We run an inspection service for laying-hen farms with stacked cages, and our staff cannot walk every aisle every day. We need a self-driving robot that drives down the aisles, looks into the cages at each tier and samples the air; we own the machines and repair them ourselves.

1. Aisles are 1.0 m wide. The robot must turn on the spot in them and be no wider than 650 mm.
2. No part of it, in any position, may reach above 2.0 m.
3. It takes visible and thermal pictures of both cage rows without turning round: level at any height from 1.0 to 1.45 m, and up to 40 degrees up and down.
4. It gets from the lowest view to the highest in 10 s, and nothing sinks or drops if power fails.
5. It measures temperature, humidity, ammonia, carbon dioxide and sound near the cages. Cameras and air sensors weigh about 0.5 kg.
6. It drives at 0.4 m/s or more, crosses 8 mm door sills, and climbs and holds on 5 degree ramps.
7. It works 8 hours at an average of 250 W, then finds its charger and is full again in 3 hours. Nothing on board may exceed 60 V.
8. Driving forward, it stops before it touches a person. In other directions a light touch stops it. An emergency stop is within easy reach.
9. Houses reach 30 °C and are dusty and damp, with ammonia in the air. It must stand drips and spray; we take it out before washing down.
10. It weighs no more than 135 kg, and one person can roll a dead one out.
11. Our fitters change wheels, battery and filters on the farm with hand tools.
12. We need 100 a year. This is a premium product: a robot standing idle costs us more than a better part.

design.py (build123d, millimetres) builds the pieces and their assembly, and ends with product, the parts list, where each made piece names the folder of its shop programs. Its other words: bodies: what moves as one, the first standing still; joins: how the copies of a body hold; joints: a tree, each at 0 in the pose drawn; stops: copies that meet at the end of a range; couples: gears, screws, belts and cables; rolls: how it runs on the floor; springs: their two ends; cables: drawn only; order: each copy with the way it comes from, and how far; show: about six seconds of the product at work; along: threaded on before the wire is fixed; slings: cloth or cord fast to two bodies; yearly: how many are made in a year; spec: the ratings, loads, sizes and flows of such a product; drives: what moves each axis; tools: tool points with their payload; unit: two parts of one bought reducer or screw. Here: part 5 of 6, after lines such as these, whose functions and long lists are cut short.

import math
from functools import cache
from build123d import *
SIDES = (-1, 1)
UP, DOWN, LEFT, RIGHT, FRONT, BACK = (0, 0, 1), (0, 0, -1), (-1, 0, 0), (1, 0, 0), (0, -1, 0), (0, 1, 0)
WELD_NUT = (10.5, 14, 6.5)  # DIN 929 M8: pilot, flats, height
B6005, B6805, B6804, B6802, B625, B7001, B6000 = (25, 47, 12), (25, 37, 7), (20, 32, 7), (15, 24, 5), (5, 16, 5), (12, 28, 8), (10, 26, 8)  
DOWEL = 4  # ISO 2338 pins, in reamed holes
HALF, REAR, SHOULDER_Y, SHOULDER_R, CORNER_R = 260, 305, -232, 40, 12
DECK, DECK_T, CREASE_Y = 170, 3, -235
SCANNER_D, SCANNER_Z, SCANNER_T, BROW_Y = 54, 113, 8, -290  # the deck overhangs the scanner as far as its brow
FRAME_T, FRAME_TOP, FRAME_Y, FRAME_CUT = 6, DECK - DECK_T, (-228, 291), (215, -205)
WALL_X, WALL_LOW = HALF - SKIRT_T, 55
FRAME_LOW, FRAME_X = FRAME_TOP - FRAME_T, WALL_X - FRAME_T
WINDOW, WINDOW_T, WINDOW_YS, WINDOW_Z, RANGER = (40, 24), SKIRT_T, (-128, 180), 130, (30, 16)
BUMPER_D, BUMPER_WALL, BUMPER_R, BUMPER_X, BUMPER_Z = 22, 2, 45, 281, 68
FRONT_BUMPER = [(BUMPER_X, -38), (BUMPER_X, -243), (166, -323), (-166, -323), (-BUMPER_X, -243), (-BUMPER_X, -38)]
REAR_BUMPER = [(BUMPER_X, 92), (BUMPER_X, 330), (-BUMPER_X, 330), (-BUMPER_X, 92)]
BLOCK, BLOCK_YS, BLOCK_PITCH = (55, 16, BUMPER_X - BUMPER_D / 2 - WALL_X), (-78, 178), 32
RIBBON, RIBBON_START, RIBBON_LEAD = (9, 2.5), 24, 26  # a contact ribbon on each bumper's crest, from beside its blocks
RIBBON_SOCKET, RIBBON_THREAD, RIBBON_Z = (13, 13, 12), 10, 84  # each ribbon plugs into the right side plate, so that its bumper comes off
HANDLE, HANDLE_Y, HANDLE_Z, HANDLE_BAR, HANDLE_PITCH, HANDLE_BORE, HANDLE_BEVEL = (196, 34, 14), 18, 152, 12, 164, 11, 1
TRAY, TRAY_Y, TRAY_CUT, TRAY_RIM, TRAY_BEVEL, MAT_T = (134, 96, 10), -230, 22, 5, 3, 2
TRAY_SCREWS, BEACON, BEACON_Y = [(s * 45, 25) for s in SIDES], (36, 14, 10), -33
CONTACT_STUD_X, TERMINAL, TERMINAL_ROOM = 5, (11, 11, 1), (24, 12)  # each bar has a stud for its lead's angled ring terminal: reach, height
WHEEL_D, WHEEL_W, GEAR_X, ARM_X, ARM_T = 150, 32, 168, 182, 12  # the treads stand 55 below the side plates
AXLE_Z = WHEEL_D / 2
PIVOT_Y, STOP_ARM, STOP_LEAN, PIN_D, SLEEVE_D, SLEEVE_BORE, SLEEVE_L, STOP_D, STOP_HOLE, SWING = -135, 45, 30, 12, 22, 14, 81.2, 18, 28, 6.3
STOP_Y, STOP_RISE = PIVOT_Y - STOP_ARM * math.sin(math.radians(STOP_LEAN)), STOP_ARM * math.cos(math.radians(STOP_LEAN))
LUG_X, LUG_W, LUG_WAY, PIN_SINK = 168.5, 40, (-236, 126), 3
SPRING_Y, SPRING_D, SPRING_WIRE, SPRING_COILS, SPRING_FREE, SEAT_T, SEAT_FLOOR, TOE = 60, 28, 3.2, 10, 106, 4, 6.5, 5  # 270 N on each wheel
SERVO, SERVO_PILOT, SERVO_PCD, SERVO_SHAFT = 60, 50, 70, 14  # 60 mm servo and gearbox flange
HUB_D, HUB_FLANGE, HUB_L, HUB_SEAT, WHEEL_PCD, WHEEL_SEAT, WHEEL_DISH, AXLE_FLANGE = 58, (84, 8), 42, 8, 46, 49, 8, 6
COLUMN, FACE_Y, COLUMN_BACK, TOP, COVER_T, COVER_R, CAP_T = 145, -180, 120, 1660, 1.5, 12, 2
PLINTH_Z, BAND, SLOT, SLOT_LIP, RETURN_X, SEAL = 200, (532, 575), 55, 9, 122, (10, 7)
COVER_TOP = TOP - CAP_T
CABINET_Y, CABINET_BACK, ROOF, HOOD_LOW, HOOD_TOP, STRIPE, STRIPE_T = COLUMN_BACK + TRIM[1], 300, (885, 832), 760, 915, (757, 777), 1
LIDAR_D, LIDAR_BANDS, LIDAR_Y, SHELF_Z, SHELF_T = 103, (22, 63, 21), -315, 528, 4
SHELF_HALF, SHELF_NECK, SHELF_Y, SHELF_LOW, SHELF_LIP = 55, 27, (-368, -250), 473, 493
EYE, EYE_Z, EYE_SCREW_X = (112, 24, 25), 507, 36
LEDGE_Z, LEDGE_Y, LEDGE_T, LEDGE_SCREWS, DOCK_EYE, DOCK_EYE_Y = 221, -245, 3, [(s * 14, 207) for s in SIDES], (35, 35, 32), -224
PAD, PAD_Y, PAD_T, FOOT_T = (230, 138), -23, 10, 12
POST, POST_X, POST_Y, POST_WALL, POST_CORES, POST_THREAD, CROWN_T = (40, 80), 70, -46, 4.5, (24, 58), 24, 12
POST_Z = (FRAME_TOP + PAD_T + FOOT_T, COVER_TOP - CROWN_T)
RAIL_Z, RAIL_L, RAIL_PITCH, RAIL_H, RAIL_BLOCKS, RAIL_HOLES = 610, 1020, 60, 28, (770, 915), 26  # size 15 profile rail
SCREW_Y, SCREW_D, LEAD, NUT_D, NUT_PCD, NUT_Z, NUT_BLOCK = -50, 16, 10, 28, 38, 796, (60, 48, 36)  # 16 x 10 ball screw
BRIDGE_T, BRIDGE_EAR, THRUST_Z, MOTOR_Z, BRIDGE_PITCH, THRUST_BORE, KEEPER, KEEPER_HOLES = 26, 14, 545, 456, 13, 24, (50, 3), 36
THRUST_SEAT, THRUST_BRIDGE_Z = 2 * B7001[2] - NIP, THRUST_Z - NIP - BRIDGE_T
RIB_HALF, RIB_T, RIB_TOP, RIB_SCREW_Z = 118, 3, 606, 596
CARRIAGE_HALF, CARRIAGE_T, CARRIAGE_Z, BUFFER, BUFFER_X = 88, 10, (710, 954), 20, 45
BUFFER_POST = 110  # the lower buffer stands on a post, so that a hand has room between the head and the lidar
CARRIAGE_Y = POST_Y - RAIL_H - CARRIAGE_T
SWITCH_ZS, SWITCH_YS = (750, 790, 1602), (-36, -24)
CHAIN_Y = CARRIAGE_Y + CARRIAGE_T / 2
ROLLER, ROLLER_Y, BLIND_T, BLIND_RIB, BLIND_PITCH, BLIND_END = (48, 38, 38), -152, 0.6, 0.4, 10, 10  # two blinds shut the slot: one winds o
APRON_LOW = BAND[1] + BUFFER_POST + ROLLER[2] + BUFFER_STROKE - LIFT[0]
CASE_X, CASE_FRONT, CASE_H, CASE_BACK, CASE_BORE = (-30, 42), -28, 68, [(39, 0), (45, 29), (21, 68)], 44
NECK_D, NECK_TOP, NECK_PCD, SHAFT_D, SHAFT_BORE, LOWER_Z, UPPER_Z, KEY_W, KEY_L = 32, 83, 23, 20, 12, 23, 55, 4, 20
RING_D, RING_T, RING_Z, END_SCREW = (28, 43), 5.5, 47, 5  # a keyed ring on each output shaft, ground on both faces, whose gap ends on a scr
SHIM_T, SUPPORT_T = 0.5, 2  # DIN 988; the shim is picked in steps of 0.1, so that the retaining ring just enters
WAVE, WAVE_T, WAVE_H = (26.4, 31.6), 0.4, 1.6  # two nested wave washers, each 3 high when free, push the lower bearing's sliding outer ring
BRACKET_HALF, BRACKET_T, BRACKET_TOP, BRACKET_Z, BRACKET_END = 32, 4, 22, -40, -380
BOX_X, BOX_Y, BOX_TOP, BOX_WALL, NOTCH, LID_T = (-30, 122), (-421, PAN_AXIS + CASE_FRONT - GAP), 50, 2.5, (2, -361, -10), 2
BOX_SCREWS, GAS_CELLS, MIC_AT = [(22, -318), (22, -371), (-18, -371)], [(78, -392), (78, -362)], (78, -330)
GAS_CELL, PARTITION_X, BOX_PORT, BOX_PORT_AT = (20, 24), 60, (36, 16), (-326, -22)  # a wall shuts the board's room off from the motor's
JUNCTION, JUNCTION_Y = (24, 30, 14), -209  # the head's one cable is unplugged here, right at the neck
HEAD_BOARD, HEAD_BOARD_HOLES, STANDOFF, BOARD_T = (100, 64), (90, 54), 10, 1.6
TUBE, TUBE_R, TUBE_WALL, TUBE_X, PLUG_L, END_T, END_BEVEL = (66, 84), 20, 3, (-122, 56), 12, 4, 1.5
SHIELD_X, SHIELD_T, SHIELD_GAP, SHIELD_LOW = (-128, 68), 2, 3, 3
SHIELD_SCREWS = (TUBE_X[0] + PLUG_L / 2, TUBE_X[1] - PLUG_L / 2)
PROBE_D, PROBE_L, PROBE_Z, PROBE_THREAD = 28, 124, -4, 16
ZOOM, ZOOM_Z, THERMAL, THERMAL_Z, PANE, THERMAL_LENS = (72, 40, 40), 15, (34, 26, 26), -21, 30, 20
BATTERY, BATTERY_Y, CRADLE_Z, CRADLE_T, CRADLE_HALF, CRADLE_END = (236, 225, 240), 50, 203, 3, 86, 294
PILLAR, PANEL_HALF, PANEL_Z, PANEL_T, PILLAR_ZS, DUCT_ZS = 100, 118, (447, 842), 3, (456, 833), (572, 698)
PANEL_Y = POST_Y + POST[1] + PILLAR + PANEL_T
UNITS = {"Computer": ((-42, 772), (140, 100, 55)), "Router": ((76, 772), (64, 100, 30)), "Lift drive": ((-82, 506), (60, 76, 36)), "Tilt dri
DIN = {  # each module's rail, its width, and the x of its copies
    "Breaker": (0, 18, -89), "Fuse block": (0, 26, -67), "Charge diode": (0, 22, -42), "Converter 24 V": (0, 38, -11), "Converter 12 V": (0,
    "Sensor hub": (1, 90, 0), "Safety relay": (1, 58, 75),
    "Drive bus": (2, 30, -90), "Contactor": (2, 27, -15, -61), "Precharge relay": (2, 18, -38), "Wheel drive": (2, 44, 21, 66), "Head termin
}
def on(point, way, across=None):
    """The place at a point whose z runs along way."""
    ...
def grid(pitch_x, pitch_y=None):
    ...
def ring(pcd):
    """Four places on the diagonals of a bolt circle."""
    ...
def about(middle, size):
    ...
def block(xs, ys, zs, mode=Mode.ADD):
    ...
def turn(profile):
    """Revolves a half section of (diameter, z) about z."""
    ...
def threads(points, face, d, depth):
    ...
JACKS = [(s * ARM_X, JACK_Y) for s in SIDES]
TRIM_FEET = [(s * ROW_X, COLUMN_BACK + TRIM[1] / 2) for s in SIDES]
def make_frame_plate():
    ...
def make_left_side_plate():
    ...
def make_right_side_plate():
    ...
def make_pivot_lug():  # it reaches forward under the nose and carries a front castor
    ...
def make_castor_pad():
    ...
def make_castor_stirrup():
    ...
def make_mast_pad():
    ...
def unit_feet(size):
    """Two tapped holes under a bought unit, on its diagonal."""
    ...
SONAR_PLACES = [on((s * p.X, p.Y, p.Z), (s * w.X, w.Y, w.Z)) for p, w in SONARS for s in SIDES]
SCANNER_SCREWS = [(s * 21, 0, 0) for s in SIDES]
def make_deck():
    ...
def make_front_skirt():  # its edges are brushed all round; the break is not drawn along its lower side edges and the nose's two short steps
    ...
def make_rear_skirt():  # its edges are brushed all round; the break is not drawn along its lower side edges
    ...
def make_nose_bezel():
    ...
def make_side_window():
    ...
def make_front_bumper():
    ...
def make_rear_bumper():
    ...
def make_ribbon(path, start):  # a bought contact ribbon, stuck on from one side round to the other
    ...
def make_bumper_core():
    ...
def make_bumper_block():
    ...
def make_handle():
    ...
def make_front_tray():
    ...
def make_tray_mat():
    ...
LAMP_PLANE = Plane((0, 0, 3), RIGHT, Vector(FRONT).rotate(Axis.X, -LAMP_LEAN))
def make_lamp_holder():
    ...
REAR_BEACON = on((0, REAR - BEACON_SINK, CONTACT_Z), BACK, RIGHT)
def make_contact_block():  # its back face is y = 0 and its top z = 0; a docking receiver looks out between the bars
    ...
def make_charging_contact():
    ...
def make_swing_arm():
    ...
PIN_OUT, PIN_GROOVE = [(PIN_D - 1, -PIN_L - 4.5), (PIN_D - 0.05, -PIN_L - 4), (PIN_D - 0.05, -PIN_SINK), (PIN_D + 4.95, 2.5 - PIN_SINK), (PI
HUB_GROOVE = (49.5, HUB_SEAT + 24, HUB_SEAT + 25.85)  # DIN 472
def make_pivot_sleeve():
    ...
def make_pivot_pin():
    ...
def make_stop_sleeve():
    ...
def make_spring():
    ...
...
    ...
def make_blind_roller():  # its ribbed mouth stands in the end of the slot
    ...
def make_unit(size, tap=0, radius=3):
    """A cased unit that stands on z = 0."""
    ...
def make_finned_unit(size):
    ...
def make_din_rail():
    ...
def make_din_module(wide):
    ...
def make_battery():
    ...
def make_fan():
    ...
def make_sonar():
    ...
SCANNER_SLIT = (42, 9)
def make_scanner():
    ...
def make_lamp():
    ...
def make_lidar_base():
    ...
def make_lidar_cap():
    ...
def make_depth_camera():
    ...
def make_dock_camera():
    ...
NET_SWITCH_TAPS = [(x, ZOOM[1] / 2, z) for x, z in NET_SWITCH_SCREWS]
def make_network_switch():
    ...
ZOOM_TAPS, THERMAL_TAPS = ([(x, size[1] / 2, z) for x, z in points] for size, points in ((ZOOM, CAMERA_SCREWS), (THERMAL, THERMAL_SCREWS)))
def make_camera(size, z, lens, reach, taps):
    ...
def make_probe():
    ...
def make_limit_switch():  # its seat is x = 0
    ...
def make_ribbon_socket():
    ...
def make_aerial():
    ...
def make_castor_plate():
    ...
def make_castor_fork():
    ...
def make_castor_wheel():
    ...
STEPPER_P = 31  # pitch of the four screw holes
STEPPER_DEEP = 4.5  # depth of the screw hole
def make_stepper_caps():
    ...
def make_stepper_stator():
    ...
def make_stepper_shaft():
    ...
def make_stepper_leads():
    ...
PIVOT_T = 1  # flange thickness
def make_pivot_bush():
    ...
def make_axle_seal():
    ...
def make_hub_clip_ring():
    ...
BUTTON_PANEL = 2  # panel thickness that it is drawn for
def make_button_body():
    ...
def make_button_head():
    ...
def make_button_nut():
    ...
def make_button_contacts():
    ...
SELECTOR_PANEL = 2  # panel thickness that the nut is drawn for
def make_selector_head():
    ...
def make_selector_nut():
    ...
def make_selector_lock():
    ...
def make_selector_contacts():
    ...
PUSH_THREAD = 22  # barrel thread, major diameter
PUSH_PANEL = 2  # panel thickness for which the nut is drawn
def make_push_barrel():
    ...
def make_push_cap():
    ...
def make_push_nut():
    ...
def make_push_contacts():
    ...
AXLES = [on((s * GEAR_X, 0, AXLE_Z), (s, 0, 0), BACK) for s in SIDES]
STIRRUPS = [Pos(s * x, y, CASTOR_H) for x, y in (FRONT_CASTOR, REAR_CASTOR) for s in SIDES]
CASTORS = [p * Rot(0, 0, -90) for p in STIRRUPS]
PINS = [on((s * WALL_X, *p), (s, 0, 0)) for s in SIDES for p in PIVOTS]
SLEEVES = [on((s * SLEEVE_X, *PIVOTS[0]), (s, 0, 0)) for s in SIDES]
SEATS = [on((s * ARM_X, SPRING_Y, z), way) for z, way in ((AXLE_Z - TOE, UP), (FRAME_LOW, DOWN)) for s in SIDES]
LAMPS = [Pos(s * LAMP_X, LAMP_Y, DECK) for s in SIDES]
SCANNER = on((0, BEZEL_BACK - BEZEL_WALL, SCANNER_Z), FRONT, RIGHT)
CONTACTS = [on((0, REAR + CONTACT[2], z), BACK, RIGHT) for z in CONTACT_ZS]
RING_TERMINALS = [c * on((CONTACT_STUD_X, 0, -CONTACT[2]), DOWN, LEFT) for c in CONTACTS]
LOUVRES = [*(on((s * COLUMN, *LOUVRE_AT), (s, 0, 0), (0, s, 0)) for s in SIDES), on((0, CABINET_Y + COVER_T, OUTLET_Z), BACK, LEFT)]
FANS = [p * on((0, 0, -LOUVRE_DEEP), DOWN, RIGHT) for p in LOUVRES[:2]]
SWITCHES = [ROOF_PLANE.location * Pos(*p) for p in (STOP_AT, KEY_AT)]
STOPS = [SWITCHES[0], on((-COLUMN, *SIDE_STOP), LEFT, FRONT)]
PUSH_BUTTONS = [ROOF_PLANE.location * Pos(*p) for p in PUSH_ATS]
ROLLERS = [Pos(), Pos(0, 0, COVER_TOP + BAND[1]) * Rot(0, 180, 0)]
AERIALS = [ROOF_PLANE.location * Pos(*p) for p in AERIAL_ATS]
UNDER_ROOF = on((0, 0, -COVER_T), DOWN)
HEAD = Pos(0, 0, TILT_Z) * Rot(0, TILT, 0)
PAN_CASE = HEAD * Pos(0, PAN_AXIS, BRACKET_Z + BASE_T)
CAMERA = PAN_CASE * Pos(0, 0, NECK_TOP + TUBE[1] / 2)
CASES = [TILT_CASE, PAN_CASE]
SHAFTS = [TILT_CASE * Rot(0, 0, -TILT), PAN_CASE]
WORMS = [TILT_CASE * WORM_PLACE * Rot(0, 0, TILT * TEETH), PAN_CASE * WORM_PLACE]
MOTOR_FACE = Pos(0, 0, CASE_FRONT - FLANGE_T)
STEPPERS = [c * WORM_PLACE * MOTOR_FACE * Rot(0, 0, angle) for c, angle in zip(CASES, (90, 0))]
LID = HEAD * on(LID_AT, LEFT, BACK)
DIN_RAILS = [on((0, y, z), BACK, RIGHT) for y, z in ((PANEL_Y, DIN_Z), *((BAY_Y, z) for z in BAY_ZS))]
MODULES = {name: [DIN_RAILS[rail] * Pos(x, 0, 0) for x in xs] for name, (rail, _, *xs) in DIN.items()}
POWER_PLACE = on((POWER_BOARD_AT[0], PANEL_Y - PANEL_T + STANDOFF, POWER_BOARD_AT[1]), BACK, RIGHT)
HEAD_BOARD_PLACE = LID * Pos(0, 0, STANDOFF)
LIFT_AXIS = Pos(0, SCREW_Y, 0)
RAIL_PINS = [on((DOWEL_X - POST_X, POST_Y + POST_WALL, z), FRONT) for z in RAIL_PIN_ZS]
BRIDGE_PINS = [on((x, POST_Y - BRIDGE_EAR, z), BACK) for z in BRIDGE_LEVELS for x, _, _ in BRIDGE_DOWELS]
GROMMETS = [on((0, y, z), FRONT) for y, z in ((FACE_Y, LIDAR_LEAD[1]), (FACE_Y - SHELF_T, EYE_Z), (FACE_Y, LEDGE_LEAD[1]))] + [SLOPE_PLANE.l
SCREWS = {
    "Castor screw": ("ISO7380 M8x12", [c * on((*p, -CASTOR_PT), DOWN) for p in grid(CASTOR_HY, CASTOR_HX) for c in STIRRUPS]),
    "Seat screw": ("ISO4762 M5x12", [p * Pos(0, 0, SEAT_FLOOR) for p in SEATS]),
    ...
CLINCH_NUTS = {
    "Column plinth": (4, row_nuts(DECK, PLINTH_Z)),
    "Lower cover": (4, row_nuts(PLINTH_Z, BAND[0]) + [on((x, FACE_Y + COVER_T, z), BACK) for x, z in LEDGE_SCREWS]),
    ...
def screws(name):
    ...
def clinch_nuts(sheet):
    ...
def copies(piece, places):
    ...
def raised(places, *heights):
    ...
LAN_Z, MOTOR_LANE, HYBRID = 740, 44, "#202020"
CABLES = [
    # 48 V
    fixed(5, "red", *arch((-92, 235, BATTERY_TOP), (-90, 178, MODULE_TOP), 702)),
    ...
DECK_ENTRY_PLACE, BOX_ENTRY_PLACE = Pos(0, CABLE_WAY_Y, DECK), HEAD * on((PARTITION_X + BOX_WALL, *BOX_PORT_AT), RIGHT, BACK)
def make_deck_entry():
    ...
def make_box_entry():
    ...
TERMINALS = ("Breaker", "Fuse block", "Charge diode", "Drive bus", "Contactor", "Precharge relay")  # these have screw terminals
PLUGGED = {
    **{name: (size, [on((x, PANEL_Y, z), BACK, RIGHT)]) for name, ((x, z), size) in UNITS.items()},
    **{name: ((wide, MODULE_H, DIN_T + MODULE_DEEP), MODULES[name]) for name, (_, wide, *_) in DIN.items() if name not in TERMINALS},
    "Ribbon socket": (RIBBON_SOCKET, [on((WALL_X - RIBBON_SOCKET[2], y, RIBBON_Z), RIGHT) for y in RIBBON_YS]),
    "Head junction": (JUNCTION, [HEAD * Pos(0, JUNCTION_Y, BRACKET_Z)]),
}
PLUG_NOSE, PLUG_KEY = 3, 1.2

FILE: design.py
# Each duty has a plug whose size and two keys fit no socket of another: nose, body and cable entry across, length, and the angle between the keys.
PLUG_SIZES = {
    "Signal plug": (5.5, 7.5, 6, 5, 180), "Bus plug": (5.5, 7.5, 6, 5, 135), "Safety plug": (5.5, 7.5, 6, 5, 90),
    "Supply plug": (6.8, 9, 7, 5, 180), "Switched plug": (6.8, 9, 7, 5, 135), "Computer plug": (6.8, 9, 7, 5, 90), "Head plug": (6.8, 9, 7, 5, 45),
    "Motor plug": (8, 10, 7, 5, 180), "Power plug": (9.5, 12, 9, 5, 180), "Network plug": (9.5, 12, 6, 22, 90),
}
DUTIES = {"grey": "Signal plug", "black": "Signal plug", "purple": "Bus plug", "yellow": "Safety plug", "brown": "Supply plug", "pink": "Switched plug", "white": "Computer plug",
          HYBRID: "Head plug", "orange": "Motor plug", "red": "Power plug", "blue": "Network plug"}  # dark grey leads are wired or moulded in
CABLE_ENDS = [(kind, Vector(p), Vector(w) * s) for c in CABLES if (kind := DUTIES.get(c["finish"].removesuffix(" rubber"))) for (_, p, w), s in ((c["through"][0], 1), (c["through"][-1], -1))]


def ports(size, place):
    """The kind of plug and its place on the case, for each cable that ends on a unit."""
    case = Plane(place)
    ends = [(kind, case.to_local_coords(p), case.to_local_coords(case.origin + w)) for kind, p, w in CABLE_ENDS]
    return [(kind, on(p, w)) for kind, p, w in ends if abs(p.X) < size[0] / 2 + 0.1 and abs(p.Y) < size[1] / 2 + 0.1 and 1 < p.Z < size[2] + 0.1]


PORTS = [(kind, f"{name}-{k}", place * port) for name, (size, places) in PLUGGED.items() for k, place in enumerate(places, 1) for kind, port in ports(size, place)]


def make_plug(kind):
    nose, body, entry, length, code = PLUG_SIZES[kind]
    with BuildPart() as plug:
        turn([(0, -PLUG_NOSE), (nose - 0.6, -PLUG_NOSE), (nose + 0.05, 0.4 - PLUG_NOSE), (nose + 0.05, 0), (body, 0), (body, length - 1), (body - 1, length), (entry, length), (entry, 0.1), (0, 0.1)])
        with Locations(Rot(), Rot(0, 0, code)):
            block((0, nose / 2 + 0.6), about(0, PLUG_KEY), (1 - PLUG_NOSE, 0))
    return plug.part


def plugs(kind):
    return copies(make_plug(kind), [place for k, _, place in PORTS if k == kind])


def socketed(name, case):
    """The copies of a unit, with a keyed socket for each of its plugs."""
    size, places = PLUGGED[name]
    sockets = [port for place in places for port in ports(size, place)]
    with BuildPart() as unit:
        add(case)
        for kind, port in sockets:
            add(port * Pos(0, 0, -7) * tube(0, PLUG_SIZES[kind][1] + 1, 7))
        for kind, port in sockets:
            nose, *_, code = PLUG_SIZES[kind]
            with Locations(port):
                Cylinder(nose / 2, 2 * PLUG_NOSE + 1, mode=Mode.SUBTRACT)
                with Locations(Rot(), Rot(0, 0, code)):
                    Box(nose / 2 + 0.8, PLUG_KEY + 0.2, 2 * PLUG_NOSE, align=(Align.MIN, Align.CENTER, Align.CENTER), mode=Mode.SUBTRACT)
    return copies(unit.part, places)


def modules(name):
    case = make_din_module(DIN[name][1])
    return copies(case, MODULES[name]) if name in TERMINALS else socketed(name, case)


if __name__ == "__main__":
    assembly = Compound(children=[
        Pos(0, 0, FRAME_LOW) * make_frame_plate(),  # Frame plate-1
        *copies(make_left_side_plate(), [Pos(-FRAME_X - FRAME_T / 2, 0, 0)]),  # Left side plate
        *copies(make_right_side_plate(), [Pos(FRAME_X + FRAME_T / 2, 0, 0)]),  # Right side plate
        *copies(make_pivot_lug(), [Pos(s * (LUG_X - FRAME_T / 2), 0, 0) for s in SIDES]),  # Pivot lug
        *copies(make_castor_pad(), STIRRUPS[:2]),  # Castor pad
        *copies(make_castor_stirrup(), STIRRUPS[2:]),  # Castor stirrup
        *copies(make_weld_nut(), [on((*p, FRAME_LOW), DOWN) for p in JACKS]),  # Jack nut
        Pos(0, 0, FRAME_TOP) * make_mast_pad(),  # Mast pad-1
        *copies(make_castor_plate(), CASTORS),  # Castor plate
        *copies(make_castor_fork(), CASTORS),  # Castor fork
        *copies(make_castor_wheel(), CASTORS),  # Castor wheel
        *copies(make_swing_arm(), [Pos(s * ARM_X, 0, AXLE_Z) for s in SIDES]),  # Swing arm
        *copies(make_pivot_sleeve(), SLEEVES),  # Pivot sleeve
        *copies(make_pivot_bush(), [p * end for p in SLEEVES for end in (on((0, 0, 0), DOWN), Pos(0, 0, SLEEVE_L))]),  # Pivot bush
        *copies(make_pivot_pin(), PINS),  # Pivot pin
        *copies(make_circlip(PIN_D), raised(PINS, PIN_GROOVE[1] + 0.1)),  # Pin circlip
        *copies(make_stop_sleeve(), [Pos(0, STOP_Y - PIVOT_Y, STOP_RISE) * p for p in raised(SLEEVES, -PIVOT_T)]),  # Stop sleeve
        *copies(make_spring_seat(), SEATS),  # Spring seat
        *copies(make_spring(), raised(SEATS[:2], SEAT_T)),  # Spring
        *copies(make_wheel_hub(), AXLES),  # Wheel hub
        *copies(make_bearing(B6005, True), raised(AXLES, HUB_SEAT, HUB_SEAT + 12)),  # Wheel bearing outer
        *copies(make_bearing(B6005, False), raised(AXLES, HUB_SEAT, HUB_SEAT + 12)),  # Wheel bearing inner
        *copies(make_hub_clip_ring(), raised(AXLES, HUB_GROOVE[1])),  # Hub circlip
        *copies(make_axle_seal(), [a * on((0, 0, HUB_L - 0.6), DOWN) for a in AXLES]),  # Axle seal
        *copies(make_axle(), AXLES),  # Axle
        *copies(make_circlip(25), raised(AXLES, HUB_SEAT - 1.2)),  # Axle circlip
        *copies(make_gearmotor(), [a * Rot(0, 0, 180) for a in AXLES]),  # Wheel gearmotor
        *copies(make_gearmotor_shaft(), AXLES),  # Wheel gearmotor shaft
        *copies(make_wheel_centre(), AXLES),  # Wheel centre
        *copies(make_wheel_tread(), AXLES),  # Wheel tread
        Pos(0, REAR, FRAME_LOW) * make_contact_block(),  # Contact block-1
        *copies(make_charging_contact(), CONTACTS),  # Charging contact
        *copies(make_ring_terminal(), RING_TERMINALS),  # Ring terminal
        *copies(make_lock_washer(), raised(RING_TERMINALS, TERMINAL[2])),  # Stud washer
        *copies(make_panel_nut(4, 7, 3.2), raised(RING_TERMINALS, TERMINAL[2] + LOCK_T)),  # Stud nut
        Pos() * make_deck(),  # Deck-1
        DECK_ENTRY_PLACE * make_deck_entry(),  # Deck entry-1
        Pos() * make_front_skirt(),  # Front skirt-1
        Pos() * make_rear_skirt(),  # Rear skirt-1
        Pos() * make_nose_bezel(),  # Nose bezel-1
        SCANNER * make_scanner(),  # Nose scanner-1
        SCANNER * Pos(0, 0, SCANNER_T - 1) * make_unit((*SCANNER_SLIT, 1.2), 0, 4),  # Nose scanner window-1
        *copies(make_sonar(), SONAR_PLACES),  # Sonar
        *copies(make_side_window(), [on((s * HALF, y, WINDOW_Z), (s, 0, 0), BACK) for y in WINDOW_YS for s in SIDES]),  # Side window
        *copies(make_unit((*RANGER, FRAME_T - 0.5), 0, 2), [on((s * FRAME_X, y, WINDOW_Z - 0.2), (s, 0, 0), BACK) for y in WINDOW_YS for s in SIDES]),  # Side ranger
        Pos(0, 0, BUMPER_Z) * make_front_bumper(),  # Front bumper-1
        Pos(0, 0, BUMPER_Z) * make_rear_bumper(),  # Rear bumper-1
        Pos(0, 0, BUMPER_Z) * make_ribbon(FRONT_BUMPER, BLOCK_YS[0] - RIBBON_START),  # Front ribbon-1
        Pos(0, 0, BUMPER_Z) * make_ribbon(REAR_BUMPER, BLOCK_YS[1] + RIBBON_START),  # Rear ribbon-1
        *socketed("Ribbon socket", make_ribbon_socket()),  # Ribbon socket
        *copies(make_bumper_core(), [on((s * BUMPER_X, y, BUMPER_Z), way, RIGHT) for y, way in zip(BLOCK_YS, (BACK, FRONT)) for s in SIDES]),  # Bumper core
        *copies(make_tube_plug(), [on((*path[k], BUMPER_Z), way) for path, way in ((FRONT_BUMPER, BACK), (REAR_BUMPER, FRONT)) for k in (-1, 0)]),  # Tube plug
        *copies(make_bumper_block(), [on((s * WALL_X, y, BUMPER_Z), (s, 0, 0), (0, s, 0)) for s in SIDES for y in BLOCK_YS]),  # Bumper block
        *copies(make_handle(), [Pos(s * WALL_X, HANDLE_Y, HANDLE_Z) * Rot(0, 0, -s * 90) for s in SIDES]),  # Handle
        Pos(0, TRAY_Y, DECK) * make_front_tray(),  # Front tray-1
        Pos(0, TRAY_Y, DECK + TRAY[2] - MAT_T) * make_tray_mat(),  # Tray mat-1
        *copies(make_unit(BEACON, 3, 2), [Pos(0, TRAY_Y + BEACON_Y, DECK + TRAY[2] - MAT_T), REAR_BEACON]),  # Dock receiver
        *copies(make_lamp_holder(), LAMPS),  # Lamp holder
        *copies(make_lamp(), [p * LAMP_PLANE.location for p in LAMPS]),  # Lamp
        Pos(0, 0, POST_Z[0] - FOOT_T) * make_mast_foot(),  # Mast foot-1
        *copies(make_mast_post(), [Pos(s * POST_X, POST_Y, 0) for s in SIDES]),  # Mast post
        Pos(0, 0, POST_Z[1]) * make_mast_crown(),  # Mast crown-1
        *copies(make_rail(), [Pos(s * POST_X, POST_Y, RAIL_Z) for s in SIDES]),  # Rail
        *copies(make_rail_block(), [Pos(s * POST_X, POST_Y, z) for s in SIDES for z in RAIL_BLOCKS]),  # Rail block
        *copies(make_dowel(8), RAIL_PINS),  # Rail pin
        *copies(make_dowel(18), BRIDGE_PINS),  # Bridge pin
        LIFT_AXIS * Pos(0, 0, THRUST_BRIDGE_Z) * make_thrust_bridge(),  # Thrust bridge-1
        LIFT_AXIS * Pos(0, 0, MOTOR_Z) * make_motor_bridge(),  # Motor bridge-1
        LIFT_AXIS * Pos(0, 0, THRUST_Z) * make_bearing_keeper(),  # Bearing keeper-1
        *copies(make_bearing(B7001, True), raised([LIFT_AXIS], THRUST_Z - 16, THRUST_Z - 8)),  # Thrust bearing outer
        *copies(make_bearing(B7001, False), raised([LIFT_AXIS], THRUST_Z - 16, THRUST_Z - 8)),  # Thrust bearing inner
        LIFT_AXIS * Pos(0, 0, POST_Z[1]) * make_bearing(B6000, True),  # Top bearing outer-1
        LIFT_AXIS * Pos(0, 0, POST_Z[1]) * make_bearing(B6000, False),  # Top bearing inner-1
        LIFT_AXIS * Pos(0, 0, POST_Z[1] + 8) * make_circlip(10),  # Top circlip-1
        LIFT_AXIS * Pos(0, 0, THRUST_Z) * make_ball_screw(),  # Ball screw-1
        LIFT_AXIS * Pos(0, 0, NUT_Z) * make_ball_nut(),  # Ball nut-1
        LIFT_AXIS * Pos(0, 0, THRUST_Z - 30) * make_panel_nut(12, 17, 14),  # Lock nut-1
        LIFT_AXIS * Pos(0, 0, MOTOR_Z + 16) * make_coupling(),  # Coupling-1
        LIFT_AXIS * Pos(0, 0, MOTOR_Z) * Rot(0, 0, 90) * make_lift_motor(),  # Lift motor-1
        LIFT_AXIS * Pos(0, 0, MOTOR_Z - 11.8) * tube(0, SERVO_SHAFT, 41.8),  # Lift motor shaft-1
        Pos() * make_mast_rib(),  # Mast rib-1
        on((BUFFER_X, CHAIN_Y, BAND[1] - RIB_T), DOWN) * make_clinch_nut(6),  # Buffer nut-1
        on((BUFFER_X, CHAIN_Y, BAND[1]), UP) * make_buffer_post(),  # Buffer post-1
        *copies(make_buffer(), [on((BUFFER_X, CHAIN_Y, BAND[1] + BUFFER_POST), UP), on((BUFFER_X, CHAIN_Y, POST_Z[1]), DOWN)]),  # Buffer
        *copies(make_limit_switch(), [Pos(-POST_X - POST[0] / 2, 0, z) for z in SWITCH_ZS]),  # Limit switch
        Pos() * make_drag_chain(),  # Drag chain-1
        Pos() * make_blind(BLIND_LOW, ROLLER_LOW, UPPER_BLIND_SCREWS),  # Slot blind-1
        Pos() * make_blind(APRON_LOW + BLIND_END, BAND[1] + ROLLER[2], LOWER_BLIND_SCREWS),  # Lower blind-1
        *copies(make_blind_roller(), ROLLERS),  # Blind roller
        Pos() * make_slot_apron(),  # Slot apron-1
        Pos(0, CARRIAGE_Y, 0) * make_carriage_plate(),  # Carriage plate-1
        LIFT_AXIS * Pos(0, 0, NUT_Z) * make_nut_block(),  # Nut block-1
        LIFT_AXIS * Pos(0, 0, NUT_Z) * on(GREASE_PORT, BACK) * make_grease_nipple(),  # Grease nipple-1
        *copies(make_worm_case(), CASES),  # Worm case
        *copies(make_worm_base(), CASES),  # Worm base
        *copies(make_motor_flange(), [c * Pos(0, CASE_FRONT, 0) for c in CASES]),  # Motor flange
        *copies(make_stepper_caps(), STEPPERS),  # Stepper
        *copies(make_stepper_stator(), STEPPERS),  # Stepper stator
        *copies(make_stepper_leads(), STEPPERS),  # Stepper leads

        *copies(make_stepper_shaft(), [w * MOTOR_FACE * Rot(0, 0, -90) for w in WORMS]),  # Stepper shaft
        *copies(make_worm(), WORMS),  # Worm
        *copies(make_bearing(B6802, True), raised(WORMS, CASE_FRONT)),  # Worm front bearing outer
        *copies(make_bearing(B6802, False), raised(WORMS, CASE_FRONT)),  # Worm front bearing inner
        *copies(make_bearing(B625, True), raised(WORMS, WORM_END)),  # Worm rear bearing outer
        *copies(make_bearing(B625, False), raised(WORMS, WORM_END)),  # Worm rear bearing inner
        *copies(make_hollow_shaft(), SHAFTS),  # Hollow shaft
        *copies(make_shaft_liner(), SHAFTS),  # Shaft liner
        *copies(make_worm_wheel(), SHAFTS),  # Worm wheel
        *copies(make_key(), SHAFTS),  # Wheel key
        SHAFTS[0] * Pos(0, 0, RING_Z) * make_tilt_stop(),  # Tilt stop-1
        SHAFTS[1] * Pos(0, 0, RING_Z) * make_pan_stop(),  # Pan stop-1
        *copies(tube(SHAFT_D + 0.1, RING_D[0], SHIM_T), raised(SHAFTS, RING_Z + RING_T)),  # Shim
        *copies(tube(SHAFT_D + 0.1, RING_D[0], SUPPORT_T), raised(SHAFTS, UPPER_Z - SUPPORT_T)),  # Support washer
        *copies(make_bearing(B6805, True), raised(CASES, UPPER_Z)),  # Upper bearing outer
        *copies(make_bearing(B6805, False), raised(CASES, UPPER_Z)),  # Upper bearing inner
        *copies(make_bearing(B6804, True), raised(CASES, LOWER_Z)),  # Lower bearing outer
        *copies(make_bearing(B6804, False), raised(CASES, LOWER_Z)),  # Lower bearing inner
        *copies(make_wave_washer(), raised(CASES, WAVE_Z, WAVE_Z + WAVE_T)),  # Wave washer
        *copies(make_retaining_ring(), raised(SHAFTS, LOWER_Z - 1.2)),  # Shaft circlip
        *copies(make_o_ring(), raised(SHAFTS, sum(SHAFT_GROOVES[1][1:]) / 2)),  # Neck seal
        *copies(tube(SHAFT_D + 0.04, 26, 6), raised(SHAFTS, READER_Z + 1)),  # Encoder ring
        *copies(tube(14, READER_D - 0.1, 4), raised(CASES, READER_Z - 4)),  # Encoder reader
        PAN_CASE * make_slip_ring(),  # Slip ring-1
        PAN_CASE * make_slip_ring_rotor(),  # Slip ring rotor-1
        HEAD * make_head_bracket(),  # Head bracket-1
        *socketed("Head junction", make_unit(JUNCTION, 3)),  # Head junction
        HEAD * make_sensor_box(),  # Sensor box-1
        LID * make_box_lid(),  # Box lid-1
        LID * Pos(0, 0, LID_T) * make_lid_gasket(),  # Lid gasket-1
        BOX_ENTRY_PLACE * make_box_entry(),  # Box entry-1
        *copies(tube(3, 4.2, STANDOFF), [LID * Pos(*p) for p in grid(*HEAD_BOARD_HOLES)] + [on((x, PANEL_Y - PANEL_T, z), BACK) for x, z in POWER_BOARD_FEET]),  # Standoff
        HEAD_BOARD_PLACE * make_head_board(),  # Head board-1
        HEAD * Pos(*GAS_CELLS[0], BRACKET_Z + BOX_WALL) * tube(0, *GAS_CELL),  # Ammonia cell-1
        HEAD * Pos(*GAS_CELLS[1], BRACKET_Z + BOX_WALL) * tube(0, *GAS_CELL),  # Carbon dioxide cell-1
        HEAD * Pos(*MIC_AT, BRACKET_Z + BOX_WALL) * tube(0, 9.7, 4.5),  # Microphone-1
        CAMERA * make_camera_tube(),  # Camera tube-1
        *copies(make_blanking_plug(), [CAMERA * Pos(*p, TUBE[1] / 2) for p in ring(NECK_PCD)]),  # Blanking plug
        CAMERA * make_camera_back(),  # Camera back-1
        CAMERA * make_camera_nose(),  # Camera nose-1
        CAMERA * make_camera_sled(),  # Camera sled-1
        CAMERA * make_sunshield(),  # Sunshield-1
        *copies(tube(3.2, 8, SHIELD_GAP), [CAMERA * Pos(x, 0, TUBE[1] / 2) for x in SHIELD_SCREWS]),  # Shield spacer
        CAMERA * make_camera(ZOOM, ZOOM_Z, PANE - 6, PLUG_L, ZOOM_TAPS),  # Zoom camera-1
        CAMERA * make_camera(THERMAL, THERMAL_Z, THERMAL_LENS, PLUG_L + END_T, THERMAL_TAPS),  # Thermal camera-1
        CAMERA * make_network_switch(),  # Network switch-1
        CAMERA * on((TUBE_X[1] + END_T - 2, 0, ZOOM_Z), RIGHT) * tube(0, PANE, 2),  # Glass pane-1
        CAMERA * on((TUBE_X[0] - END_T, 0, PROBE_Z), LEFT) * make_probe(),  # Climate probe-1
        Pos() * make_column_plinth(),  # Column plinth-1
        Pos() * make_lower_cover(),  # Lower cover-1
        Pos() * make_column_band(),  # Column band-1
        Pos() * make_left_cover(),  # Left cover-1
        Pos() * make_right_cover(),  # Right cover-1
        *copies(make_slot_seal(), [Pos(s * (SLOT - SEAL[0]) / 2, FACE_Y + 1 + SEAL[1] / 2, 0) for s in SIDES]),  # Slot seal
        *copies(make_trim_bar(), [Pos(*p) for p in TRIM_FEET]),  # Trim bar
        Pos(0, CABINET_Y, 0) * make_back_panel(),  # Back panel-1
        Pos(0, 0, COVER_TOP) * make_top_cap(),  # Top cap-1
        Pos() * make_cabinet_plinth(),  # Cabinet plinth-1
        Pos() * make_left_cabinet_side(),  # Left cabinet side-1
        Pos() * make_right_cabinet_side(),  # Right cabinet side-1
        Pos() * make_hood(),  # Hood-1
        Pos() * make_cabinet_band(),  # Cabinet band-1
        Pos(0, CABINET_BACK, 0) * make_rear_cover(),  # Rear cover-1
        *copies(make_louvre(), LOUVRES),  # Louvre
        *copies(make_filter_mat(), LOUVRES),  # Filter mat
        *copies(make_fan(), FANS),  # Fan
        *copies(make_button_body(), STOPS),  # Stop button
        *copies(make_button_head(), STOPS),  # Stop button head
        *copies(make_button_nut(), raised(STOPS, BUTTON_PANEL - COVER_T)),  # Stop button nut
        *copies(make_button_contacts(), STOPS),  # Stop button contacts
        SWITCHES[1] * make_selector_head(),  # Key switch-1
        SWITCHES[1] * make_selector_lock(),  # Key switch lock-1
        SWITCHES[1] * Pos(0, 0, SELECTOR_PANEL - COVER_T) * make_selector_nut(),  # Key switch nut-1
        SWITCHES[1] * make_selector_contacts(),  # Key switch contacts-1
        *copies(make_push_barrel(), PUSH_BUTTONS),  # Push button
        PUSH_BUTTONS[0] * make_push_cap(),  # Reset cap-1
        PUSH_BUTTONS[1] * make_push_cap(),  # Release cap-1
        *copies(make_push_nut(), raised(PUSH_BUTTONS, PUSH_PANEL - COVER_T)),  # Push button nut
        *copies(make_push_contacts(), PUSH_BUTTONS),  # Push button contacts
        *copies(make_aerial(), AERIALS),  # Aerial
        *copies(make_panel_nut(12, 16, 4), [p * UNDER_ROOF for p in AERIALS]),  # Aerial nut
        Pos() * make_lidar_shelf(),  # Lidar shelf-1
        Pos(0, LIDAR_Y, SHELF_Z) * make_lidar_base(),  # Lidar base-1
        Pos(0, LIDAR_Y, SHELF_Z + LIDAR_BANDS[0]) * tube(0, LIDAR_D - 1, LIDAR_BANDS[1]),  # Lidar window-1
        Pos(0, LIDAR_Y, SHELF_Z + sum(LIDAR_BANDS[:2])) * make_lidar_cap(),  # Lidar cap-1
        on((0, SHELF_Y[0], EYE_Z), FRONT, RIGHT) * make_depth_camera(),  # Depth camera-1
        *copies(make_grommet(), GROMMETS),  # Grommet
        Pos() * make_dock_ledge(),  # Dock ledge-1
        Pos(0, DOCK_EYE_Y, LEDGE_Z) * make_dock_camera(),  # Dock camera-1
        Pos() * make_battery_cradle(),  # Battery cradle-1
        Pos(0, BATTERY_Y, CRADLE_Z) * make_battery(),  # Battery-1
        *copies(make_pillar(), [on((s * POST_X, POST_Y + POST[1], z), BACK) for s in SIDES for z in PILLAR_ZS]),  # Pillar
        Pos(0, PANEL_Y, 0) * make_electronics_panel(),  # Electronics panel-1
        *socketed("Computer", make_finned_unit(UNITS["Computer"][1])),  # Computer
        *socketed("Router", make_unit(UNITS["Router"][1], 4)),  # Router
        *socketed("Lift drive", make_finned_unit(UNITS["Lift drive"][1])),  # Lift drive
        *copies(make_din_rail(), DIN_RAILS),  # DIN rail
        *modules("Breaker"),  # Breaker
        *modules("Fuse block"),  # Fuse block
        *modules("Charge diode"),  # Charge diode
        *modules("Converter 24 V"),  # Converter 24 V
        *modules("Converter 12 V"),  # Converter 12 V
        *modules("Motion controller"),  # Motion controller
        *modules("Sensor hub"),  # Sensor hub
        *modules("Safety relay"),  # Safety relay
        *modules("Drive bus"),  # Drive bus
        *modules("Contactor"),  # Contactor
        *modules("Precharge relay"),  # Precharge relay
        *modules("Wheel drive"),  # Wheel drive
        *modules("Head terminal"),  # Head terminal
        *socketed("Tilt drive", make_unit(UNITS["Tilt drive"][1], 4)),  # Tilt drive
        POWER_PLACE * make_power_board(),  # Power board-1
        *plugs("Signal plug"),  # Signal plug
        *plugs("Bus plug"),  # Bus plug
        *plugs("Safety plug"),  # Safety plug
        *plugs("Supply plug"),  # Supply plug
        *plugs("Switched plug"),  # Switched plug
        *plugs("Computer plug"),  # Computer plug
        *plugs("Head plug"),  # Head plug
        *plugs("Motor plug"),  # Motor plug
        *plugs("Power plug"),  # Power plug
        *plugs("Network plug"),  # Network plug
        *screws("Castor screw"),  # Castor screw
        *screws("Seat screw"),  # Seat screw
        *screws("Gearbox screw"),  # Gearbox screw
        *screws("Wheel screw"),  # Wheel screw
        *screws("Jack screw"),  # Jack screw
        *screws("Entry screw"),  # Entry screw
        *screws("Contact screw"),  # Contact screw
        *screws("Contact stud"),  # Contact stud
        *screws("Receiver screw"),  # Receiver screw
        *screws("Contact block screw"),  # Contact block screw
        *screws("Scanner screw"),  # Scanner screw
        *screws("Skirt screw"),  # Skirt screw
        *screws("Deck screw"),  # Deck screw
        *screws("Nose screw"),  # Nose screw
        *screws("Bumper screw"),  # Bumper screw
        *screws("Handle screw"),  # Handle screw
        *screws("Tray screw"),  # Tray screw
        *screws("Lamp screw"),  # Lamp screw
        *screws("Post screw"),  # Post screw
        *screws("Mast screw"),  # Mast screw
        *screws("Rail screw"),  # Rail screw
        *screws("Bridge screw"),  # Bridge screw
        *screws("Keeper screw"),  # Keeper screw
        *screws("Lift motor screw"),  # Lift motor screw
        *screws("Rib screw"),  # Rib screw
        *screws("Switch screw"),  # Switch screw
        *screws("Chain foot screw"),  # Chain foot screw
        *screws("Chain ear screw"),  # Chain ear screw
        *screws("Ball nut screw"),  # Ball nut screw
        *screws("Nut block screw"),  # Nut block screw
        *screws("Rail block screw"),  # Rail block screw
        *screws("Tilt case screw"),  # Tilt case screw
        *screws("Pan case screw"),  # Pan case screw
        *screws("Stepper screw"),  # Stepper screw
        *screws("Flange screw"),  # Flange screw
        *screws("Stop screw"),  # Stop screw
        *screws("Apron screw"),  # Apron screw
        *screws("Blind screw"),  # Blind screw
        *screws("Lower blind screw"),  # Lower blind screw
        *screws("Roller screw"),  # Roller screw
        *screws("Junction screw"),  # Junction screw
        *screws("Neck screw"),  # Neck screw
        *screws("Box screw"),  # Box screw
        *screws("Lid screw"),  # Lid screw
        *screws("Board screw"),  # Board screw
        *screws("Zoom screw"),  # Zoom screw
        *screws("Thermal screw"),  # Thermal screw
        *screws("Sled screw"),  # Sled screw
        *screws("Rear shield screw"),  # Rear shield screw
        *screws("Front shield screw"),  # Front shield screw
        *screws("Cradle screw"),  # Cradle screw
        *screws("Battery screw"),  # Battery screw
        *screws("Panel unit screw"),  # Panel unit screw
        *screws("DIN rail screw"),  # DIN rail screw
        *screws("Panel screw"),  # Panel screw
        *screws("Trim screw"),  # Trim screw
        *screws("Tab screw"),  # Tab screw
        *screws("Cover screw"),  # Cover screw
        *screws("Cap screw"),  # Cap screw
        *screws("Band screw"),  # Band screw
        *screws("Rear cover screw"),  # Rear cover screw
        *screws("Fan screw"),  # Fan screw
        *screws("Shelf screw"),  # Shelf screw
        *screws("Lidar screw"),  # Lidar screw
        *screws("Depth camera screw"),  # Depth camera screw
        *screws("Ledge screw"),  # Ledge screw
        *screws("Dock camera screw"),  # Dock camera screw
        *clinch_nuts("Column plinth"),  # Column plinth nut
        *clinch_nuts("Lower cover"),  # Lower cover nut
        *clinch_nuts("Column band"),  # Column band nut
        *clinch_nuts("Left cover"),  # Left cover nut
        *clinch_nuts("Right cover"),  # Right cover nut
        *clinch_nuts("Left cabinet side"),  # Left cabinet side nut
        *clinch_nuts("Right cabinet side"),  # Right cabinet side nut
        *clinch_nuts("Hood"),  # Hood nut
        *clinch_nuts("Electronics panel"),  # Electronics panel nut
        *clinch_nuts("Mast rib"),  # Mast rib nut
        *clinch_nuts("Battery cradle"),  # Battery cradle nut
    ])


# ---------------------------------------------------------------- product

WHITE, BLACK, GREY, SILVER, CHARCOAL = "#f0f0f0 paint", "#141414 paint", "#9a9a9a paint", "anodised aluminium", "#4a4a4a paint"
SHEET, BAR, STEEL, STAINLESS = "aluminium 5052-H32", "aluminium 6061-T6", "mild steel S235", "stainless steel 304"
MADE = {
    **dict.fromkeys(["Frame plate", "Left side plate", "Right side plate", "Pivot lug", "Castor pad", "Castor stirrup", "Mast pad", "Battery cradle"], (STEEL, CHARCOAL)),
    **dict.fromkeys(["Lower cover", "Left cover", "Right cover", "Back panel", "Top cap", "Left cabinet side", "Right cabinet side", "Hood", "Rear cover", "Sunshield", "Box lid", "Front skirt", "Rear skirt"], (SHEET, WHITE)),
    **dict.fromkeys(["Deck", "Column plinth", "Column band", "Cabinet plinth", "Cabinet band"], (SHEET, BLACK)),
    **dict.fromkeys(["Mast rib", "Electronics panel", "Motor flange"], (SHEET, SILVER)),
    **dict.fromkeys(["Louvre", "Sensor box"], ("PA12", WHITE)),
    **dict.fromkeys(["Wheel hub", "Bumper block", "Handle", "Front tray", "Mast foot", "Mast crown", "Thrust bridge", "Motor bridge", "Carriage plate", "Nut block", "Worm case", "Worm base", "Camera back"], (BAR, SILVER)),
    **dict.fromkeys(["Bearing keeper", "Lidar shelf", "Dock ledge"], (STAINLESS, "stainless steel")),
    **dict.fromkeys(["Pivot sleeve", "Pivot pin", "Axle", "Hollow shaft", "Bumper core"], ("stainless steel 303", "stainless steel")),
    **dict.fromkeys(["Front bumper", "Rear bumper"], (STAINLESS, BLACK)),
    **dict.fromkeys(["Spring seat", "Contact block"], ("acetal (POM)", "black plastic")),
    **dict.fromkeys(["Slot seal", "Stop sleeve", "Tray mat", "Lid gasket"], ("rubber EPDM", "black rubber")),
    **dict.fromkeys(["Power board", "Head board"], ("FR4", "green")),
    **dict.fromkeys(["Lamp holder", "Camera nose"], ("PA12", GREY)),
    "Nose bezel": ("PA12", "#262626 paint"), "Head bracket": (STAINLESS, CHARCOAL), "Swing arm": ("aluminium 7075-T6", "aluminium"), "Spring": ("spring steel", "zinc steel"),
    "Charging contact": ("copper", "nickel"), "Side window": ("acrylic", "#3a3a3a plastic"), "Mast post": ("aluminium 6063-T6", SILVER), "Trim bar": (BAR, BLACK),
    "Camera tube": ("aluminium 6063-T6", GREY), "Worm": ("steel C45", "bright steel"), "Tilt stop": (STAINLESS, "stainless steel"), "Pan stop": (STAINLESS, "stainless steel"),
    "Slot apron": (SHEET, SILVER), "Camera sled": (BAR, SILVER),
}


def bought(name, material, finish, grams, tapped_holes=(), **more):
    return {"bought": name, "material": material, "finish": finish, "grams": grams, "threads": list(tapped_holes), **more}


def thread(male, d, pitch, a, b):
    return {"male": male, "d": d, "pitch": pitch, "from": [0, 0, a], "to": [0, 0, b]}


def cased(name, finish, grams, size, tap=4):
    return bought(name, "aluminium", finish, grams, threads(unit_feet(size), DOWN, tap, 8))


def circlip(shaft, grams):
    t, groove = CIRCLIPS[shaft][:2]
    return bought(f"shaft circlip DIN 471 {shaft} x {t}, groove {groove} x {t + 0.1:.1f}", "spring steel", "blackened steel", grams, flexible=True)


GEARMOTOR = "servo gearmotor 48 V 200 W 3000 rpm, planetary gearbox 40:1, spring brake, 2500-line encoder"
LIFT_MOTOR = "servo motor 60 mm, 48 V 200 W 0.64 N m, power-off brake, multi-turn absolute encoder"
STEP_MOTOR, DRIVE_WHEEL = "NEMA stepper motor 17, 42 x 40, D shaft 5 x 16, 0.42 N m", "drive wheel 150 x 32, polyurethane on a dished aluminium centre"
CASTOR, RAIL_SET = "swivel castor, top plate 77 x 67, 75 x 25 polyurethane, 75 kg", "profile rail and carriage 15, with lubricating end caps, 1020 long, 11.4 kN"
BALL_SCREW, LIDAR = "ball screw and nut 16 x 10, thread 1100 long, 10.8 kN", "16-line lidar 103 mm, 10 Hz, 12 V 8 W"
STOP_BUTTON, KEY_SWITCH = "emergency stop button 22 mm, 40 mm head, twist release, 2 NC", "panel key switch 22 mm, 2 positions, maintained, 1 NO"
NOSE_SCANNER, ENCODER = "safety laser obstacle sensor 54 mm, 24 V 2 W, protective field to 1 m, two OSSD outputs, 60 ms", "off-axis absolute magnetic encoder, ring bore 20, 5 V"
PUSH = "industrial push button 22 mm, momentary, flush, 1 NO"
BLIND, SLIP_RING = "roller blind slot cover 34 wide, 880 long, ribbed coated fabric on a spring roller", "capsule slip ring 8.5 mm, 8 ways, for Ethernet with PoE"
BEARINGS = {"Wheel bearing": "BEARING 6005", "Top bearing": "BEARING 6000", "Worm front bearing": "BEARING 6802", "Worm rear bearing": "BEARING 625", "Upper bearing": "BEARING 6805", "Lower bearing": "BEARING 6804"}
BOUGHT = {
    **{name: {"bought": size, "finish": "blackened steel" if name in ("Bumper screw", "Jack screw", "Blind screw", "Lower blind screw") else "stainless steel"} for name, (size, _) in SCREWS.items()},
    **{f"{sheet} nut": {"bought": f"CLINCH M{d}"} for sheet, (d, _) in CLINCH_NUTS.items()},
    **{f"{name} {race}": {"bought": size} for name, size in BEARINGS.items() for race in ("outer", "inner")},
    **{f"Thrust bearing {race}": bought("angular contact ball bearing 7001, 12 x 28 x 8", "bearing steel", "ground steel", grams) for race, grams in (("outer", 15), ("inner", 6))},
    "Buffer nut": {"bought": "CLINCH M6"}, "Standoff": {"bought": f"STANDOFF M3x{STANDOFF}"}, "Neck seal": {"bought": "ORING 29x2"},
    "Jack nut": bought("hexagon weld nut DIN 929 M8", "steel", "bright steel", 6, [thread(False, 8, 1.25, -0.9, WELD_NUT[2])]), "Rail pin": {"bought": f"ISO2338 {DOWEL}x8"}, "Bridge pin": {"bought": f"ISO2338 {DOWEL}x18"},
    "Castor plate": bought(CASTOR, "zinc steel", "zinc steel", 153), "Castor fork": bought(CASTOR, "zinc steel", "zinc steel", 194), "Castor wheel": bought(CASTOR, "polyurethane", "grey", 87),
    "Pivot bush": bought("flanged plain bush 12 x 14 x 15, flange 20, plastic", "PA6", "grey plastic", 1),
    "Pin circlip": circlip(PIN_D, 0.5), "Axle circlip": circlip(25, 1.8), "Top circlip": circlip(10, 0.4),
    "Shaft circlip": bought("spiral retaining ring 20 x 1.2 without lugs, for a DIN 471 groove 19 x 1.3", "spring steel", "blackened steel", 1.3, flexible=True),
    "Wave washer": bought("wave spring washer for bearing 6201, 31.6 x 26.4 x 0.4, 50 N", "spring steel", "bright steel", 0.7, flexible=True), "Shim": bought("shim ring 20 x 28 x 0.5, steel, DIN 988", "steel", "bright steel", 1.2),
    "Hub circlip": bought("bore circlip DIN 472 47 x 1.75, groove 49.5 x 1.85", "spring steel", "blackened steel", 6.5, flexible=True),
    "Axle seal": bought("rotary shaft seal 30 x 47 x 7, type AS, nbr", "rubber NBR", "black rubber", 14),
    "Wheel gearmotor": bought(GEARMOTOR, "aluminium", "black paint", 2600, threads(((*p, 0) for p in ring(SERVO_PCD)), UP, 5, 12)), "Wheel gearmotor shaft": bought(GEARMOTOR, "steel", "ground steel", 70),
    "Wheel centre": bought(DRIVE_WHEEL, "aluminium", "aluminium", 380), "Wheel tread": bought(DRIVE_WHEEL, "polyurethane", "dark grey rubber", 200),
    "Deck entry": bought("split cable entry frame 147 x 58 x 17 with gasket and slit rubber inserts, for a 112 x 36 cut-out, IP65", "PA6", "black plastic", 120),
    "Box entry": bought("split membrane cable entry plate 36 x 16, IP65", "rubber TPE", "black rubber", 2),
    "Ring terminal": bought("bare ring terminal 4 mm2, M4, angled", "copper", "tin", 2.5), "Stud nut": {"bought": "ISO4032 M4", "finish": "stainless steel"},
    "Stud washer": bought("spring lock washer M4, DIN 127 B, 4.1 x 7.6 x 0.9", "stainless steel", "stainless steel", 0.2),
    "Ribbon socket": bought("sealed panel socket M10 x 1, rear mount, with lead, 30 V 3 A", "brass", "nickel", 8, [thread(True, RIBBON_THREAD, 1, RIBBON_SOCKET[2], RIBBON_SOCKET[2] - FRAME_T)]),
    "Head junction": bought("moulded cable splitter, sealed 12-pole socket to a five-core and an Ethernet tail", "PBT", "black plastic", 14, threads(unit_feet(JUNCTION), DOWN, 3, 8)),
    **{name: bought("self-adhesive safety contact ribbon 9 x 2.5, 24 V, with end resistor", "rubber EPDM", "black rubber", grams) for name, grams in (("Front ribbon", 25), ("Rear ribbon", 22))},
    "Nose scanner": bought(NOSE_SCANNER, "aluminium", "aluminium", 60, threads(SCANNER_SCREWS, DOWN, 3, 5.5)), "Nose scanner window": bought(NOSE_SCANNER, "PC", "black plastic", 1),
    "Sonar": bought("ultrasonic sensor 18 mm in a rubber sleeve, 24 V, 0.1 to 1 m", "rubber", "#d0d0d0 plastic", 12), "Side ranger": bought("infrared time-of-flight range sensor 5 V", "ABS", "black plastic", 5),
    "Tube plug": bought("ribbed tube plug 22", "LDPE", "black plastic", 3), "Dock receiver": bought("infrared docking receiver 5 V", "ABS", "white plastic", 6, threads(unit_feet(BEACON), DOWN, 3, 8)), "Lamp": bought("LED lamp module 24 V 1 W", "PC", "white plastic", 5),
    "Rail": bought(RAIL_SET, "bearing steel", "ground steel", 1480), "Rail block": bought(RAIL_SET, "bearing steel", "ground steel", 180, threads(RAIL_TAPS, FRONT, 4, 5)),
    "Ball screw": bought(BALL_SCREW, "bearing steel", "bright steel", 1650, [thread(True, 12, 1, -36, -15)]), "Ball nut": bought(BALL_SCREW, "bearing steel", "grey steel", 241),
    "Lock nut": bought("bearing lock nut M12 x 1", "steel", "blackened steel", 15, [thread(False, 12, 1, 0, 14)]), "Coupling": bought("clamp disc coupling 30 x 35, bores 14 and 10, 3 N m", "aluminium", "aluminium", 50),
    "Lift motor": bought(LIFT_MOTOR, "aluminium", "black paint", 1450, threads(((*p, 0) for p in ring(SERVO_PCD)), UP, 5, 12)), "Lift motor shaft": bought(LIFT_MOTOR, "steel", "ground steel", 50),
    "Buffer post": bought("hexagon standoff M6 x 110, male and female, 13 across flats", "steel", "zinc steel", 126, [thread(True, 6, 1, -10, 0), thread(False, 6, 1, BUFFER_POST - 12, BUFFER_POST)]),
    "Buffer": bought("rubber stop buffer 20 x 20, stud M6 x 10", "rubber", "black rubber", 14, [thread(True, 6, 1, -10, 0)]), "Limit switch": bought("flat inductive proximity switch 24 V, 5 mm", "PBT", "orange plastic", 10),
    "Drag chain": bought("drag chain 10 x 20, radius 45, with end brackets", "PA6", "black plastic", 160),
    **{name: bought(BLIND, "polyester cloth", "black fabric", grams) for name, grams in (("Slot blind", 26), ("Lower blind", 7))}, "Blind roller": bought(BLIND, "aluminium", "black paint", 110, threads(((*p, COVER_TOP) for p in ROLLER_SCREWS), UP, 4, 8)),
    "Grease nipple": bought("grease nipple DIN 71412 A M6", "steel", "zinc steel", 3, [thread(True, 6, 1, -5.5, 0)]),
    "Stepper": bought(STEP_MOTOR, "die-cast aluminium", "aluminium", 53, threads(((*p, 0) for p in grid(STEPPER_P)), UP, 3, STEPPER_DEEP)), "Stepper stator": bought(STEP_MOTOR, "laminated steel", "black paint", 223),
    "Stepper shaft": bought(STEP_MOTOR, "stainless steel 303", "ground steel", 4), "Stepper leads": bought(STEP_MOTOR, "copper wire in pvc", "red plastic", 0.2),
    **{name: bought(f"keyed and sealed cable plug, {rating}", "PA6", f"{colour} plastic", grams) for name, rating, colour, grams in (
        ("Signal plug", "3 A", "black", 1), ("Bus plug", "3 A, screened", "purple", 1), ("Safety plug", "3 A, two channels", "yellow", 1), ("Supply plug", "24 V 10 A", "green", 2), ("Switched plug", "24 V 10 A, coded", "pink", 2),
        ("Computer plug", "12 V 10 A", "white", 2), ("Head plug", "12 poles, 2 A, screened", "black", 2), ("Motor plug", "16 A with signal pins", "orange", 3), ("Power plug", "60 V 30 A", "red", 4), ("Network plug", "Ethernet, screened", "blue", 5))},
    "Grommet": bought("split rubber cable bushing 14 x 9, bore 6", "rubber", "black rubber", 2), "Shaft liner": bought("flanged nylon sleeve 12 x 10, 77 long", "PA12", "black plastic", 3),
    "Blanking plug": bought("rubber blanking plug for a 9 mm hole in a 3 mm wall", "rubber", "black rubber", 0.6),
    "Wheel key": bought("parallel key DIN 6885 A 4 x 4 x 20", "steel C45", "bright steel", 2.4), "Support washer": bought("support washer DIN 988 20 x 28 x 2", "spring steel", "bright steel", 4.7),
    "Worm wheel": bought("throated worm wheel, module 0.8, 50 teeth, right hand, bore 20 with keyway, 5 N m", "phosphor bronze", "bronze", 90),
    "Slip ring": bought(SLIP_RING, "PC", "black plastic", 5), "Slip ring rotor": bought(SLIP_RING, "rubber", "black rubber", 1),
    "Encoder ring": bought(ENCODER, "steel", "blackened steel", 10), "Encoder reader": bought(ENCODER, "FR4", "green", 6),
    "Ammonia cell": bought("ammonia sensor module 20 mm with its own potentiostat and amplifier, 5 V, 0.4 to 2 V out for 0 to 50 ppm", "ABS", "blue plastic", 9), "Carbon dioxide cell": bought("infrared carbon dioxide sensor 20 mm, 0 to 5000 ppm", "stainless steel", "stainless steel", 15),
    "Microphone": bought("dust-proof microphone 9.7 mm with amplifier, 5 V", "aluminium", "aluminium", 1), "Shield spacer": bought("aluminium spacer 3.2 x 8 x 3", "aluminium", "aluminium", 0.4),
    "Zoom camera": bought("network zoom camera block 10x, 4 MP, 12 V 5 W, with an RS-485 outlet", "aluminium", "black paint", 150, threads(ZOOM_TAPS, BACK, 3, 6)),
    "Thermal camera": bought("network thermal camera core 384 x 288 with sealed lens, Ethernet, 12 V 2 W", "aluminium", "black paint", 45, threads(THERMAL_TAPS, BACK, 3, 6)),
    "Network switch": bought("three-port Ethernet switch, PoE in, 12 V 10 W out to two ports", "aluminium", "black paint", 25, threads(NET_SWITCH_TAPS, BACK, 3, 6)),
    "Glass pane": bought("optical glass window 30 x 2", "glass", "clear", 3.5),
    "Climate probe": bought("temperature and humidity probe 28 x 124, M16 x 1.5, RS-485", "PC", "#9a9a9a plastic", 70, [thread(True, PROBE_THREAD, 1.5, -12, 0)]),
    "Fan": bought("axial fan 80 x 80 x 25, 24 V 2 W, 64 m3/h", "PBT", "black plastic", 80), "Filter mat": bought("washable filter mat G3, 78 x 118 x 6", "polyester felt", "white fabric", 3),
    "Stop button": bought(STOP_BUTTON, "PA6", "black plastic", 14, [thread(True, 22, 1.5, -13, -0.5)]), "Stop button head": bought(STOP_BUTTON, "PA6", "red plastic", 14),
    "Stop button nut": bought(STOP_BUTTON, "PA6", "grey plastic", 4, [thread(False, 22, 1.5, -8, -2)]), "Stop button contacts": bought(STOP_BUTTON, "PA6", "grey plastic", 28),
    "Key switch": bought(KEY_SWITCH, "PA6", "black plastic", 12, [thread(True, 22, 1.5, -16, -1.5)]), "Key switch lock": bought(KEY_SWITCH, "zinc alloy", "chrome", 24),
    "Key switch nut": bought(KEY_SWITCH, "PA6", "grey plastic", 2.5, [thread(False, 22, 1.5, -7, -2)]), "Key switch contacts": bought(KEY_SWITCH, "PA6", "grey plastic", 20),
    "Push button": bought(PUSH, "PA6", "black plastic", 12, [thread(True, PUSH_THREAD, 1.5, -14, -1.5)]), "Reset cap": bought(PUSH, "PC", "blue plastic", 2.5), "Release cap": bought(PUSH, "PC", "white plastic", 2.5),
    "Push button nut": bought(PUSH, "PA6", "grey plastic", 3, [thread(False, PUSH_THREAD, 1.5, -7, -2)]), "Push button contacts": bought(PUSH, "PA6", "grey plastic", 19),
    "Aerial nut": bought("panel nut M12 x 1", "brass", "nickel", 4, [thread(False, 12, 1, 0, 4)]),
    "Aerial": bought("stub aerial, Wi-Fi and 4G, M12 x 1", "ABS", "black plastic", 25, [thread(True, 12, 1, -10, 0)]),
